We keep hearing from dollhouse collectors that they want a good 1:12 Queen Anne writing desk they can finish themselves: curved legs, shaped front, drawers that really open. They'll stain or paint it, so it ships as bare wood, and the drawers must come right out for that. It's for adults, so small parts are fine. Figure on 5,000 a year. It's a mid-priced piece: cost matters, but it mustn't look or feel like a cheap toy.

The writing surface has to be 61 to 66 mm high, or it looks wrong beside other 1:12 furniture. The space in a typical room box is 105 mm wide and 60 mm deep, handles included. Our standard chair has to push in underneath; its seat is 38 mm wide and 38 mm high. Drawers should open 20 mm without dropping out, and run with a fingernail's pull, half a newton at most, in dry winters and damp summers alike. Handles have to take a 5 N tug. The top must carry a resting hand, say 10 N, even over one corner, and a foot must survive a 5 N sideways knock. It mustn't rock, so keep the feet within 0.2 mm of one plane. Keep it under 40 g so that it posts cheaply.

We're a normal miniatures factory: lathes, saws, laser cutters, small routers, sanding and tumbling gear, presses, a spray booth and hand assembly benches. Timber and sheet merchants, casters, moulders, platers and findings suppliers are all easy to reach.

## Design

**What the scale and the chair fix**

1. **Height.** I set the writing surface at 64 mm. The legs take 37.5, the case 21.5 and the top's edge 5. The case's lower edge is thus below the 38 mm seat, so the shaped apron has to rise over the chair.
2. **Load cases.** These are 10 N down on the top, taken as all on one leg; 5 N sideways at a foot; and 5 N on a handle. Solid spruce also moves across its grain by about 1.5% between a dry and a damp room, which matters more to the drawers than any force.

**Drawers that don't wedge**

3. **Three drawers, not one.** A drawer pulled at one edge jams when friction exceeds its guided length divided by its width. A single drawer 76.5 wide, in the deepest case that the room box allows, would have about 30 mm still guided when open 20: 30/76.5 = 0.39. Bare wood on wood runs at 0.3 to 0.5, so it could jam. I use a centre drawer 35.5 wide and two side drawers 14 wide, in a case 44 deep. The boxes are 40.5 long, so 20.5 stays inside: 20.5/35.5 = 0.58 for the centre drawer.
4. **Play.** Each box has 0.5 mm in width and in height. The tallest drawer side, 10.5, swells 0.16, so it stays free.
5. **Running and stopping.** Boxes slide on plain floors between uprights. An open drawer tips until its rear upper edge meets the top's underside, 0.5 above. The front's lip stops it on the way in, with 0.5 left behind the box. There is no outward stop, so it slides right out for painting.

**A case with few joints**

6. **Solid sides, not corner posts.** Legs running up as posts would need eight upright seams for four walls. Two solid sides with the front and back between them need four. The sides are 6 thick, grain upright, so the top's load goes down along the grain. They and the top both move front to back.
7. **The top does the rail's work.** Its underside is rebated, leaving a field 1.5 thick that fits between the sides. This closes the drawer openings from above, keeps the drawers from tipping and houses the two partitions. A closed front panel would need its own rail, only 1.5 high across the 36 mm opening, and that could snap in handling.
8. **Front panel in 3 mm plywood.** Over the apron's peaks only 3.8 mm of height is left under the centre opening. Solid wood could split along its grain there; crossed plies hold. The middle lobe's lowest point is 41.1 above the ground.

**Legs that survive a knock**

9. **A tenon, not a dowel.** A 5 N knock 1 mm above the ground has a lever of 36.5 to the shoulder: 182.5 N·mm. A 3 mm dowel would see 69 MPa, too near beech's strength of about 100, and would let the leg turn. A 4.7 mm square tenon sees 182.5/17.3 = 10.5 MPa and sets the leg's direction.
10. **The ankle.** It is about 2.8 mm square at its thinnest. The knock gives about 16 MPa near 14 mm up. With 10 N on one leg, bearing on the toe's outer corner, the ankle sees about 27 MPa. Beech carries both.

**Wood light enough to post**

11. Spruce serves for the top, uprights, drawer fronts and most of the boxes, about 49 cm³. At 0.45 g/cm³ that is 22 g; plywood adds 8, beech 3 and brass 1, so about 34 g. Maple at 0.7 would bring the desk to about 46 g.
12. The centre drawer's bottom is plywood. In spruce its 32.5 width could swell 0.49 and use up the play. The side drawers' bottoms are 11 wide and can be spruce.

**Handles**

13. I buy a stock brass 1:12 bail pull with two pins at 8.5 mm centres. Tooling for plates, posts and bails isn't worth it at 15,000 pulls a year. The pins reach 3.2 into the drawer front, which is 2.5 thick plus a 1.5 spigot, so they end 0.8 short of its inner face. Their glue sees about 0.3 MPa at 5 N.

**Making 29 wooden pieces**

- **Top:** sawn, then routed on both faces. A 1 mm step and a 3 mm quarter round suit a stock cutter. The housings run past the partitions by the cutter's radius.
- **Sides and partitions:** sawn from the same 6 mm stock and routed on one face. They are symmetric front to back, so each shape serves left and right.
- **Front and back panels:** sawn and routed from 3 mm plywood. A laser would char edges that the buyer wants to stain. The apron's inside curves are 1 mm radius or more, for a cutter of 0.75 radius.
- **Floors, drawer sides and bottoms:** plain sawn rectangles, 1.5 thick. Drawer backs are sawn 3 thick.
- **Drawer fronts:** sawn, rebated, edged and drilled. This takes two set-ups.
- **Legs:** one outline routed on two adjacent faces of a square beech blank, then tumbled. One leg suits all four corners. Sole and shoulder are cut in one set-up, and the holding tab sits on the tenon's end, which has 0.5 of room.

**Assembly, upside down on the top**

1. Glue the back panel into the top's rebate, then the sides and partitions against it.
2. Slide in the centre floor, then seat the side floors in the sides' grooves and on the partitions.
3. Glue on the front panel.
4. Glue in the legs down to their shoulders and let them set against a flat plate.
5. Build each drawer: bottom, back, sides, front, then the pull.
6. Slide the drawers in; check their run and the stance.

Wood joints take PVA, the brass pins cyanoacrylate.

**Check against the brief**

- Bare wood, removable drawers: met.
- Height 61 to 66: met, 64.
- Space 105 x 60: met, 92.4 over the toes and 50.6 from rear toes to handles.
- Chair 38 x 38: met, 41.1 high at the lowest point over the seat, and at least 73 between the legs.
- Drawers open 20 and stay in: met, with 20.5 still inside.
- Pull of 0.5 N: to be tested in dry and damp air. The centre drawer weighs about 0.03 N, so friction alone is tiny.
- Handle 5 N: to be tested. I estimate 180 MPa in the bail, about half the yield of half-hard brass.
- Top 10 N and foot 5 N: to be tested at the glue joints; the legs' wood is strong enough by the sums above.
- Feet within 0.2: to be tested; it rests on the legs' single set-up and the flat plate.
- Under 40 g: met, about 34 by estimate.
- 5,000 a year: suits batches on saws and routers. Cost: not costed; the timber, the pulls and the work on 29 wooden pieces have to be priced before release.
- Not like a cheap toy: not shown; you would have to judge the look and the drawers' feel on finished samples.

**Weak spots that remain**

- The ankles and the wood over the apron's peaks remain the most fragile places.
- Play of 0.5 is loose for this scale; the lipped fronts hide it.
- Only friction holds a drawer shut, so it can slide out if the desk is tilted.
- Spruce, beech and plywood take stain differently, and the apron's edge shows its plies. This is open: I need your answer on whether stained samples will do, or whether to sell it for painting only.
- The plywood floors don't move with the solid sides, which would move 0.57 over the floors' 38, so those glue lines need a humidity test. If they or the sides crack, the floors must become spruce with the grain running left to right, which moves with the sides.
- The rear toes stand 1.7 behind the top, which keeps it that far off a wall.

design.py (build123d, millimetres) builds the pieces and their assembly, and ends with product, the parts list, where each made piece names the folder of its shop programs.

FILE: design.py
from math import cos, radians, sin, sqrt

from build123d import *


# Case
HEIGHT, LEG_H, CASE_W, SIDE_T = 64, 37.5, 89, 6
TOP_W, TOP_T, TOP_STEP = 91.5, 5, 1
TOP_R = 3
CASE_D, FRONT_OVERHANG = 44, 2.5  # the top is flush at the back
PANEL_T, THIN = 3, 1.5  # front and back; floors and drawer boxes
HOUSING, GLUE_GAP = 1, 0.2  # depth of the grooves and housings; their play
HOUSING_R, FINE_R = 1.5, 0.75  # corners that the two small router cutters leave
CASE_TOP, TOP_D = HEIGHT - TOP_T, CASE_D + FRONT_OVERHANG
CASE_H = CASE_TOP - LEG_H
SPAN, INNER_L = CASE_W - 2 * SIDE_T, CASE_D - 2 * PANEL_T
GROOVE_L, GROOVE_W = INNER_L + 2 * HOUSING, THIN + GLUE_GAP

# The legs' square tenons, each let into a side panel behind the front or the back
TENON, TENON_L, TENON_PLAY, NOTCH_DEPTH = 4.7, 7, 0.1, 3
LEG_X, LEG_Y = SPAN / 2 + NOTCH_DEPTH, INNER_L / 2  # the tenon's outer corner
NOTCH_W = TENON + TENON_PLAY
NOTCH_PITCH = INNER_L - NOTCH_W

# Drawer openings, with heights from the case's lower edge; the partitions are of the sides' stock
RAIL, WIDE_W, WIDE_H, DEEP_H = 1.5, 36, 6.5, 11
DEEP_W = (SPAN - WIDE_W) / 2 - SIDE_T
DEEP_X, PARTITION_X = (SPAN - DEEP_W) / 2, (WIDE_W + SIDE_T) / 2
RAIL_Z = CASE_H - RAIL
WIDE_Z, DEEP_Z = RAIL_Z - WIDE_H, RAIL_Z - DEEP_H
OPENINGS = [(0, WIDE_Z, WIDE_W)] + [(side * (DEEP_X + SIDE_T / 2), DEEP_Z, DEEP_W + SIDE_T) for side in (-1, 1)]
FLOOR_W = SPAN / 2 + HOUSING - PARTITION_X

# Drawers
WIDE_FRONT, DEEP_FRONT = (44.5, 9.2), (16, 15.8)
BEVEL, LIP_R, FRONT_GAP = 0.4, 1, 1  # a front's edge: a bevel, then a rounded lip; its gap under the top
FRONT_T, BACK_T, PLAY, SPIGOT = 2.5, 3, 0.5, 1.5
BOX_L = CASE_D - PANEL_T - PLAY  # longer than the centre drawer is wide, so that it doesn't cock
WIDE_IN = (WIDE_W - PLAY - 2 * THIN, WIDE_H - PLAY - THIN)
DEEP_IN = (DEEP_W - PLAY - 2 * THIN, DEEP_H - PLAY - THIN)
BOX_DROP = RAIL + PLAY - FRONT_GAP  # from a front's upper edge down to its box

# Pulls: the stock 1:12 Chippendale bail pull, whose two pins go into holes of 1 at 8.5 centres
PULL_PITCH, WIDE_PULL, DEEP_PULL = 8.5, 4.8, 8.4  # between the posts; down from the front's upper edge
HEAD_D, HEAD_Z = 2.4, 0.9
PLATE_T, PIN_HOLE, PIN_D, PIN_L, PIN_TIP, EYE_D = 0.3, 1, 0.95, 3.5, 0.15, 1
WIRE_D, BAIL_L, BAIL_DROP = 0.8, 10.4, 2.9
SHOULDER_R, BOW_R, BAIL_ANGLE = 0.8, 2.4, 70
BAIL_SWING = [-10, 190]  # it meets the plate at both ends
BAIL_SLANT = (BAIL_DROP - (SHOULDER_R + BOW_R) * (1 - cos(radians(BAIL_ANGLE)))) / sin(radians(BAIL_ANGLE))
BAIL_END = BAIL_L / 2 - (SHOULDER_R + BOW_R) * sin(radians(BAIL_ANGLE)) - BAIL_SLANT * cos(radians(BAIL_ANGLE))

# Outlines as corners (across, up, radius). The apron's lower edge, from the middle outward:
APRON = [(0, -0.4, 9), (7.7, 7.6, 1), (10, 7.6, 3), (14.6, 10.5, 2.2), (16.7, 7.5, 2), (18.6, 7, 1),
         (19.9, 5.5, 2), (21.5, 5, 1), (22.1, 2.2, 2.2), (32, 1.7, 5), (34, 0, 2)]
ARCH = [(28, 6, 5), (34, 0, 2)]  # the back panel's lower edge
# A leg about its tenon's outer corner, from the toe up over the knee and down to the heel:
LEG = [(4.7, 0, 0), (4.7, 3.3, 0.8), (1.1, 5.8, 4), (1.3, 13, 25), (4.8, 28, 14), (3.7, 34.5, 8), (1.8, LEG_H, 0),
       (-TENON, LEG_H, 0), (-TENON, 32.8, 1.5), (-0.9, 30.8, 3), (-1.1, 17, 60), (-2, 6, 12), (1, 0, 0)]
# Half a backplate, from the shield's foot round the ear to the peak of the scalloped crown:
PLATE = [(1.6, -2.8, 2), (2.9, -1.3, 0.5), (5.7, -1.3, 1.25), (5.7, 1.3, 1.25), (4.25, 1.3, 0.15), (4.25, 3.3, 0.15), (3.6, 3, 0.6),
         (2.95, 3.3, 0.15), (2.95, 1.9, 0.2), (1.55, 1.9, 0.2), (1.55, 3.3, 0.15), (0.7, 2.9, 0.6), (0, 3.4, 0.2)]

BASE = (Align.CENTER, Align.CENTER, Align.MIN)
FOOT = (Align.CENTER, Align.MIN)


def outline(corners):
    """A face through corners (x, y, radius)."""
    with BuildSketch() as sketch:
        with BuildLine():
            Polyline([corner[:2] for corner in corners], close=True)
        make_face()
        for x, y, radius in corners:
            if radius:
                fillet(sketch.vertices().sort_by_distance((x, y, 0))[0], radius)
    return sketch.sketch


def both_halves(half):
    return half + [(-x, y, radius) for x, y, radius in half[::-1] if x]


def board(width, length, height):
    """A sawn rectangle."""
    with BuildPart() as part:
        Box(width, length, height, align=BASE)
    return part.part


def make_top():
    """Its back edge is at y = 0. The underside is rebated into the case: what is left is the rail over the drawers, and keeps them from tipping."""
    with BuildPart() as top:
        Box(TOP_W, TOP_D, TOP_T - TOP_STEP, align=(Align.CENTER, Align.MAX, Align.MIN))
        fillet(top.edges().group_by(Axis.Z)[-1].sort_by(Axis.Y)[:-1], TOP_R)
        extrude(top.faces().sort_by(Axis.Z)[-1], TOP_STEP)
        with Locations((0, -PANEL_T)):
            Box(SPAN, CASE_D - PANEL_T, RAIL, align=(Align.CENTER, Align.MAX, Align.MAX))
        with BuildSketch(Plane.XY.offset(-RAIL)):  # stopped housings for the partitions
            with Locations((0, -CASE_D / 2)), GridLocations(2 * PARTITION_X, 0, 2, 1):
                RectangleRounded(SIDE_T + GLUE_GAP, INNER_L + 2 * HOUSING_R, HOUSING_R)
        extrude(amount=HOUSING, mode=Mode.SUBTRACT)
    return top.part


def make_leg():
    """One outline cut on two adjacent faces, so that the leg suits any corner."""
    with BuildPart() as leg:
        for plane, mode in (Plane.XZ, Mode.ADD), (Plane.YZ, Mode.INTERSECT):
            with BuildSketch(plane):
                add(outline(LEG))
            extrude(amount=SIDE_T, both=True, mode=mode)
        with Locations((0, 0, LEG_H)):
            Box(TENON, TENON, TENON_L, align=(Align.MAX, Align.MAX, Align.MIN))
    return leg.part


def upright(length, low, high, floor):
    """A solid board on its inner face, grain upright, grooved for a drawer floor."""
    with BuildPart() as part:
        with BuildSketch(), Locations((0, low)):
            Rectangle(length, high - low, align=FOOT)
        extrude(amount=SIDE_T)
        with BuildSketch(), Locations((0, floor - GROOVE_W / 2)):
            RectangleRounded(GROOVE_L, GROOVE_W, FINE_R)
        extrude(amount=HOUSING, mode=Mode.SUBTRACT)
    return part.part


def make_side_panel():
    with BuildPart() as side:
        add(upright(CASE_D, 0, CASE_H, DEEP_Z))
        with BuildSketch(), GridLocations(NOTCH_PITCH, 0, 2, 1):  # notches for the legs' tenons
            RectangleRounded(NOTCH_W, 2 * (TENON_L + HOUSING_R), HOUSING_R)
        extrude(amount=NOTCH_DEPTH, mode=Mode.SUBTRACT)
    return side.part


def long_panel(lower_edge, height):
    """The front or the back on its inner face, with a shaped lower edge."""
    with BuildPart() as part:
        with BuildSketch():
            add(outline(both_halves(lower_edge + [(SPAN / 2, 0, 0), (SPAN / 2, height, 0)])))
        extrude(amount=PANEL_T, dir=(0, 0, 1))
    return part.part


def make_back_panel():
    return long_panel(ARCH, CASE_H)


def make_front_panel():
    with BuildPart() as front:
        add(long_panel(APRON, RAIL_Z))
        with BuildSketch():  # the openings run out at the top and the sides; corners relieved for the router
            for x, z, width in OPENINGS:
                with Locations((x, z)):
                    Rectangle(width, CASE_H, align=FOOT)
                with Locations((x, z + FINE_R / sqrt(2))), GridLocations(width - FINE_R * sqrt(2), 0, 2, 1):
                    Circle(FINE_R)
        extrude(amount=PANEL_T, mode=Mode.SUBTRACT)
    return front.part


# The inside of the case and the drawer boxes
def make_partition():
    return upright(INNER_L, DEEP_Z, RAIL_Z + HOUSING, WIDE_Z)


def make_centre_floor():
    return board(WIDE_W + 2 * HOUSING - GLUE_GAP, INNER_L, THIN)


def make_side_floor():
    return board(FLOOR_W, INNER_L, THIN)


def make_centre_drawer_bottom():
    return board(WIDE_IN[0], BOX_L, THIN)


def make_centre_drawer_side():
    return board(THIN, BOX_L, WIDE_IN[1] + THIN)


def make_centre_drawer_back():
    return board(WIDE_IN[0], BACK_T, WIDE_IN[1])


def make_side_drawer_bottom():
    return board(DEEP_IN[0], BOX_L, THIN)


def make_side_drawer_side():
    return board(THIN, BOX_L, DEEP_IN[1] + THIN)


def make_side_drawer_back():
    return board(DEEP_IN[0], BACK_T, DEEP_IN[1])


def drawer_front(size, inside, pull):
    """A lipped front, face up, its upper edge at y = 0. Its rebate takes the box's sides and bottom."""
    with BuildPart() as front:
        Box(*size, FRONT_T - BEVEL, align=(Align.CENTER, Align.MAX, Align.MIN))
        fillet(front.edges().group_by(Axis.Z)[-1], LIP_R)
        extrude(front.faces().sort_by(Axis.Z)[-1], BEVEL, taper=45)
        with Locations((0, -BOX_DROP)):
            Box(*inside, SPIGOT, align=(Align.CENTER, Align.MAX, Align.MAX))
        with Locations((0, -pull)), GridLocations(PULL_PITCH, 0, 2, 1):
            Hole(PIN_HOLE / 2)
    return front.part


def make_centre_drawer_front():
    return drawer_front(WIDE_FRONT, WIDE_IN, WIDE_PULL)


def make_side_drawer_front():
    return drawer_front(DEEP_FRONT, DEEP_IN, DEEP_PULL)


def make_backplate():
    with BuildPart() as plate:
        with BuildSketch():
            add(outline(both_halves(PLATE)))
            with GridLocations(PULL_PITCH, 0, 2, 1):
                Circle(PIN_D / 2, mode=Mode.SUBTRACT)
        extrude(amount=PLATE_T)
    return plate.part


def make_pull_post():
    with BuildPart() as post:
        with Locations((0, 0, HEAD_Z)):
            Sphere(HEAD_D / 2, rotation=(0, 0, 90))
            Cylinder(EYE_D / 2, HEAD_D, rotation=(0, 90, 0), mode=Mode.SUBTRACT)
        split(bisect_by=Plane.XY)
        Cylinder(PIN_D / 2, PIN_L, align=(Align.CENTER, Align.CENTER, Align.MAX))
        chamfer(post.edges().sort_by(Axis.Z)[0], PIN_TIP)
    return post.part


def make_bail():
    """It hangs toward -y from its pivot, the x axis."""
    with BuildPart() as bail:
        with BuildLine() as path:
            wire = Line((-BAIL_L / 2, 0), (BAIL_END - BAIL_L / 2, 0))
            for radius, angle, straight in (SHOULDER_R, -BAIL_ANGLE, BAIL_SLANT), (BOW_R, 2 * BAIL_ANGLE, BAIL_SLANT), (SHOULDER_R, -BAIL_ANGLE, BAIL_END):
                bend = JernArc(wire @ 1, wire % 1, radius, angle)
                wire = Line(bend @ 1, bend @ 1 + (bend % 1) * straight)
        with BuildSketch(Plane.YZ.offset(-BAIL_L / 2)):
            Circle(WIRE_D / 2)
        sweep(path=path.line)
    return bail.part


if __name__ == "__main__":
    leg, side, partition, floor = make_leg(), make_side_panel(), make_partition(), make_side_floor()
    low_side, high_side = make_centre_drawer_side(), make_side_drawer_side()
    front, bottom, back = make_side_drawer_front(), make_side_drawer_bottom(), make_side_drawer_back()
    plate, pull_post, bail = make_backplate(), make_pull_post(), make_bail()

    SIDES, UPRIGHT = (-1, 1), Rot(90, 0, 0)
    corners = [Pos(x * LEG_X, y * LEG_Y) * Rot(0, 0, turn) for x, y, turn in ((-1, -1, 180), (-1, 1, 90), (1, -1, 270), (1, 1, 0))]
    wall = lambda turn, inside: Rot(0, 0, turn) * Pos(0, -inside / 2, LEG_H) * UPRIGHT
    face = lambda x: Pos(x, -CASE_D / 2, CASE_TOP - FRONT_GAP) * UPRIGHT
    box_y, back_y = (BOX_L - CASE_D) / 2, (BOX_L - BACK_T) / 2
    wide, deep = Pos(0, box_y, LEG_H + WIDE_Z), [Pos(s * DEEP_X, box_y, LEG_H + DEEP_Z) for s in SIDES]
    pulls = [face(x) * Pos(0, -down, FRONT_T) for x, down in ((-DEEP_X, DEEP_PULL), (DEEP_X, DEEP_PULL), (0, WIDE_PULL))]
    pivots = [pull * Pos(0, 0, PLATE_T + HEAD_Z) for pull in pulls]

    assembly = Compound(children=[
        Pos(0, CASE_D / 2, CASE_TOP) * make_top(),  # Top-1
        *[corner * leg for corner in corners],  # Leg
        wall(0, INNER_L) * make_front_panel(),  # Front panel-1
        wall(180, INNER_L) * make_back_panel(),  # Back panel-1
        *[wall(s * 90, SPAN) * side for s in SIDES],  # Side panel
        *[wall(s * 90, WIDE_W) * partition for s in SIDES],  # Partition
        Pos(0, 0, LEG_H + WIDE_Z - THIN) * make_centre_floor(),  # Centre floor-1
        *[Pos(s * (PARTITION_X + FLOOR_W / 2), 0, LEG_H + DEEP_Z - THIN) * floor for s in SIDES],  # Side floor
        face(0) * make_centre_drawer_front(),  # Centre drawer front-1
        wide * make_centre_drawer_bottom(),  # Centre drawer bottom-1
        wide * Pos(0, back_y, THIN) * make_centre_drawer_back(),  # Centre drawer back-1
        *[wide * Pos(s * (WIDE_IN[0] + THIN) / 2, 0) * low_side for s in SIDES],  # Centre drawer side
        *[face(s * DEEP_X) * front for s in SIDES],  # Side drawer front
        *[box * bottom for box in deep],  # Side drawer bottom
        *[box * Pos(0, back_y, THIN) * back for box in deep],  # Side drawer back
        *[box * Pos(s * (DEEP_IN[0] + THIN) / 2, 0) * high_side for box in deep for s in SIDES],  # Side drawer side
        *[pull * plate for pull in pulls],  # Backplate
        *[pull * Pos(s * PULL_PITCH / 2, 0, PLATE_T) * pull_post for pull in pulls for s in SIDES],  # Pull post
        *[pivot * bail for pivot in pivots],  # Bail
    ])

    def copies(piece, *numbers):
        return [f"{piece}-{n}" for n in numbers]

    def put(names, way=(0, 0, 1), travel=10):
        return {"put": names, "from": way, "travel": travel}

    def made(material, *names):
        return {name: {"folder": name.lower().replace(" ", "_"), "material": material} for name in names}

    LEFT, RIGHT, FRONT, BELOW = (-1, 0, 0), (1, 0, 0), (0, -1, 0), (0, 0, -1)
    bodies, glued, joints, stops = {"case": []}, [], [], []

    # The case is built upside down on its top. The boards stop against the back, and the front against the boards.
    panels, uprights = ["Front panel-1", "Back panel-1"], copies("Side panel", 1, 2) + copies("Partition", 1, 2)
    order = [put(["Top-1"]), put(["Back panel-1"], BELOW), put(uprights, BELOW, CASE_H), put(["Centre floor-1"], FRONT, CASE_D),
             *({"put": [f"Side floor-{n}"], "path": [(-2 * s * HOUSING, 0, 0), (0, 0, -CASE_H)]} for n, s in enumerate(SIDES, 1)),
             put(["Front panel-1"], FRONT), put(copies("Leg", 1, 2, 3, 4), BELOW)]
    glued += [("Top-1", other) for other in panels + uprights]
    glued += [(panel, other) for panel in panels for other in uprights + ["Centre floor-1"] + copies("Side floor", 1, 2)]
    for n in 1, 2:
        legs = copies("Leg", 2 * n - 1, 2 * n)
        glued += [(f"Side panel-{n}", other) for other in legs + [f"Side floor-{n}"]] + list(zip(legs, panels))
        glued += [(f"Partition-{n}", other) for other in ("Centre floor-1", f"Side floor-{n}")]

    for n, (name, kind, k) in enumerate((("left", "Side", 1), ("right", "Side", 2), ("centre", "Centre", 1)), 1):
        drawer, pins = f"{name} drawer", copies("Pull post", 2 * n - 1, 2 * n)
        front_n, bottom_n, back_n = (f"{kind} drawer {piece}-{k}" for piece in ("front", "bottom", "back"))
        sides = copies(f"{kind} drawer side", 2 * k - 1, 2 * k)
        bodies[drawer], bodies[f"{name} bail"] = [front_n, bottom_n, back_n, *sides, f"Backplate-{n}", *pins], [f"Bail-{n}"]
        glued += [(one, other) for one in (front_n, back_n) for other in (bottom_n, *sides)]
        glued += [(bottom_n, other) for other in sides] + [(front_n, pin) for pin in pins]
        # A drawer also droops by its play against the top when it is far out
        joints += [{"name": drawer, "type": "slide", "on": "case", "moves": drawer, "at": list(pivots[n - 1].position), "axis": FRONT, "range": [0, BOX_L], "comes_out": True},
                   {"name": f"{name} bail", "type": "hinge", "on": drawer, "moves": f"{name} bail", "at": list(pivots[n - 1].position), "axis": LEFT, "range": BAIL_SWING, "holds_by": "hand"}]
        stops += [{"joint": drawer, "at": 0, "between": [front_n, "Front panel-1"]}]
        stops += [{"joint": f"{name} bail", "at": end, "between": [f"Bail-{n}", f"Backplate-{n}"]} for end in BAIL_SWING]
        order += [{"group": drawer, "steps": [put([bottom_n]), put([back_n]), put(sides[:1], LEFT), put(sides[1:], RIGHT), put([front_n], FRONT),
                                              put([f"Backplate-{n}", *pins, f"Bail-{n}"], FRONT)]},
                  put([f"@{drawer}"], FRONT, CASE_D)]

    product = {
        "name": "Miniature Queen Anne writing desk",
        "yearly": 5000,
        "pieces": {
            **made("spruce", "Top", "Side panel", "Partition", "Centre drawer front", "Centre drawer side", "Centre drawer back",
                   "Side drawer front", "Side drawer side", "Side drawer back", "Side drawer bottom"),
            **made("plywood", "Front panel", "Back panel", "Centre floor", "Side floor", "Centre drawer bottom"),
            **made("beech", "Leg"),
            **{name: {"bought": "1:12 Chippendale bail pull, 8.5 centres, lacquered brass", "material": "brass C260", "finish": "brass"}
               for name in ("Backplate", "Pull post", "Bail")}},
        "bodies": bodies,
        "joins": [[one, other, "glue"] for one, other in glued],  # PVA; cyanoacrylate on the pull posts
        "joints": joints,
        "stops": stops,
        "order": order,
        "carries": [{"on": ["Top-1"], "newtons": 10}],
        "show": [{"move": {"centre bail": 90}, "seconds": 0.6},
                 {"move": {"centre drawer": 22}, "seconds": 1.2},
                 {"move": {"centre bail": 0, "left bail": 90, "right bail": 90}, "seconds": 0.6},
                 {"move": {"left drawer": 20, "right drawer": 15}, "seconds": 1.2},
                 {"move": {"left bail": 0, "right bail": 0}, "seconds": 0.6},
                 {"move": {"left drawer": 0, "centre drawer": 0, "right drawer": 0}, "seconds": 1.8}],
        "spec": {"size": [2 * (LEG_X + LEG[0][0]), None, HEIGHT],
                 "loads": [*({"on": f"Bail-{n}", "newtons": 5, "way": FRONT} for n in (1, 2, 3)),
                           {"on": "Leg-1", "newtons": 5, "way": RIGHT, "at": list((corners[0] * Pos(LEG[0][0], SIDE_T / 2, 1)).position)}]},
    }
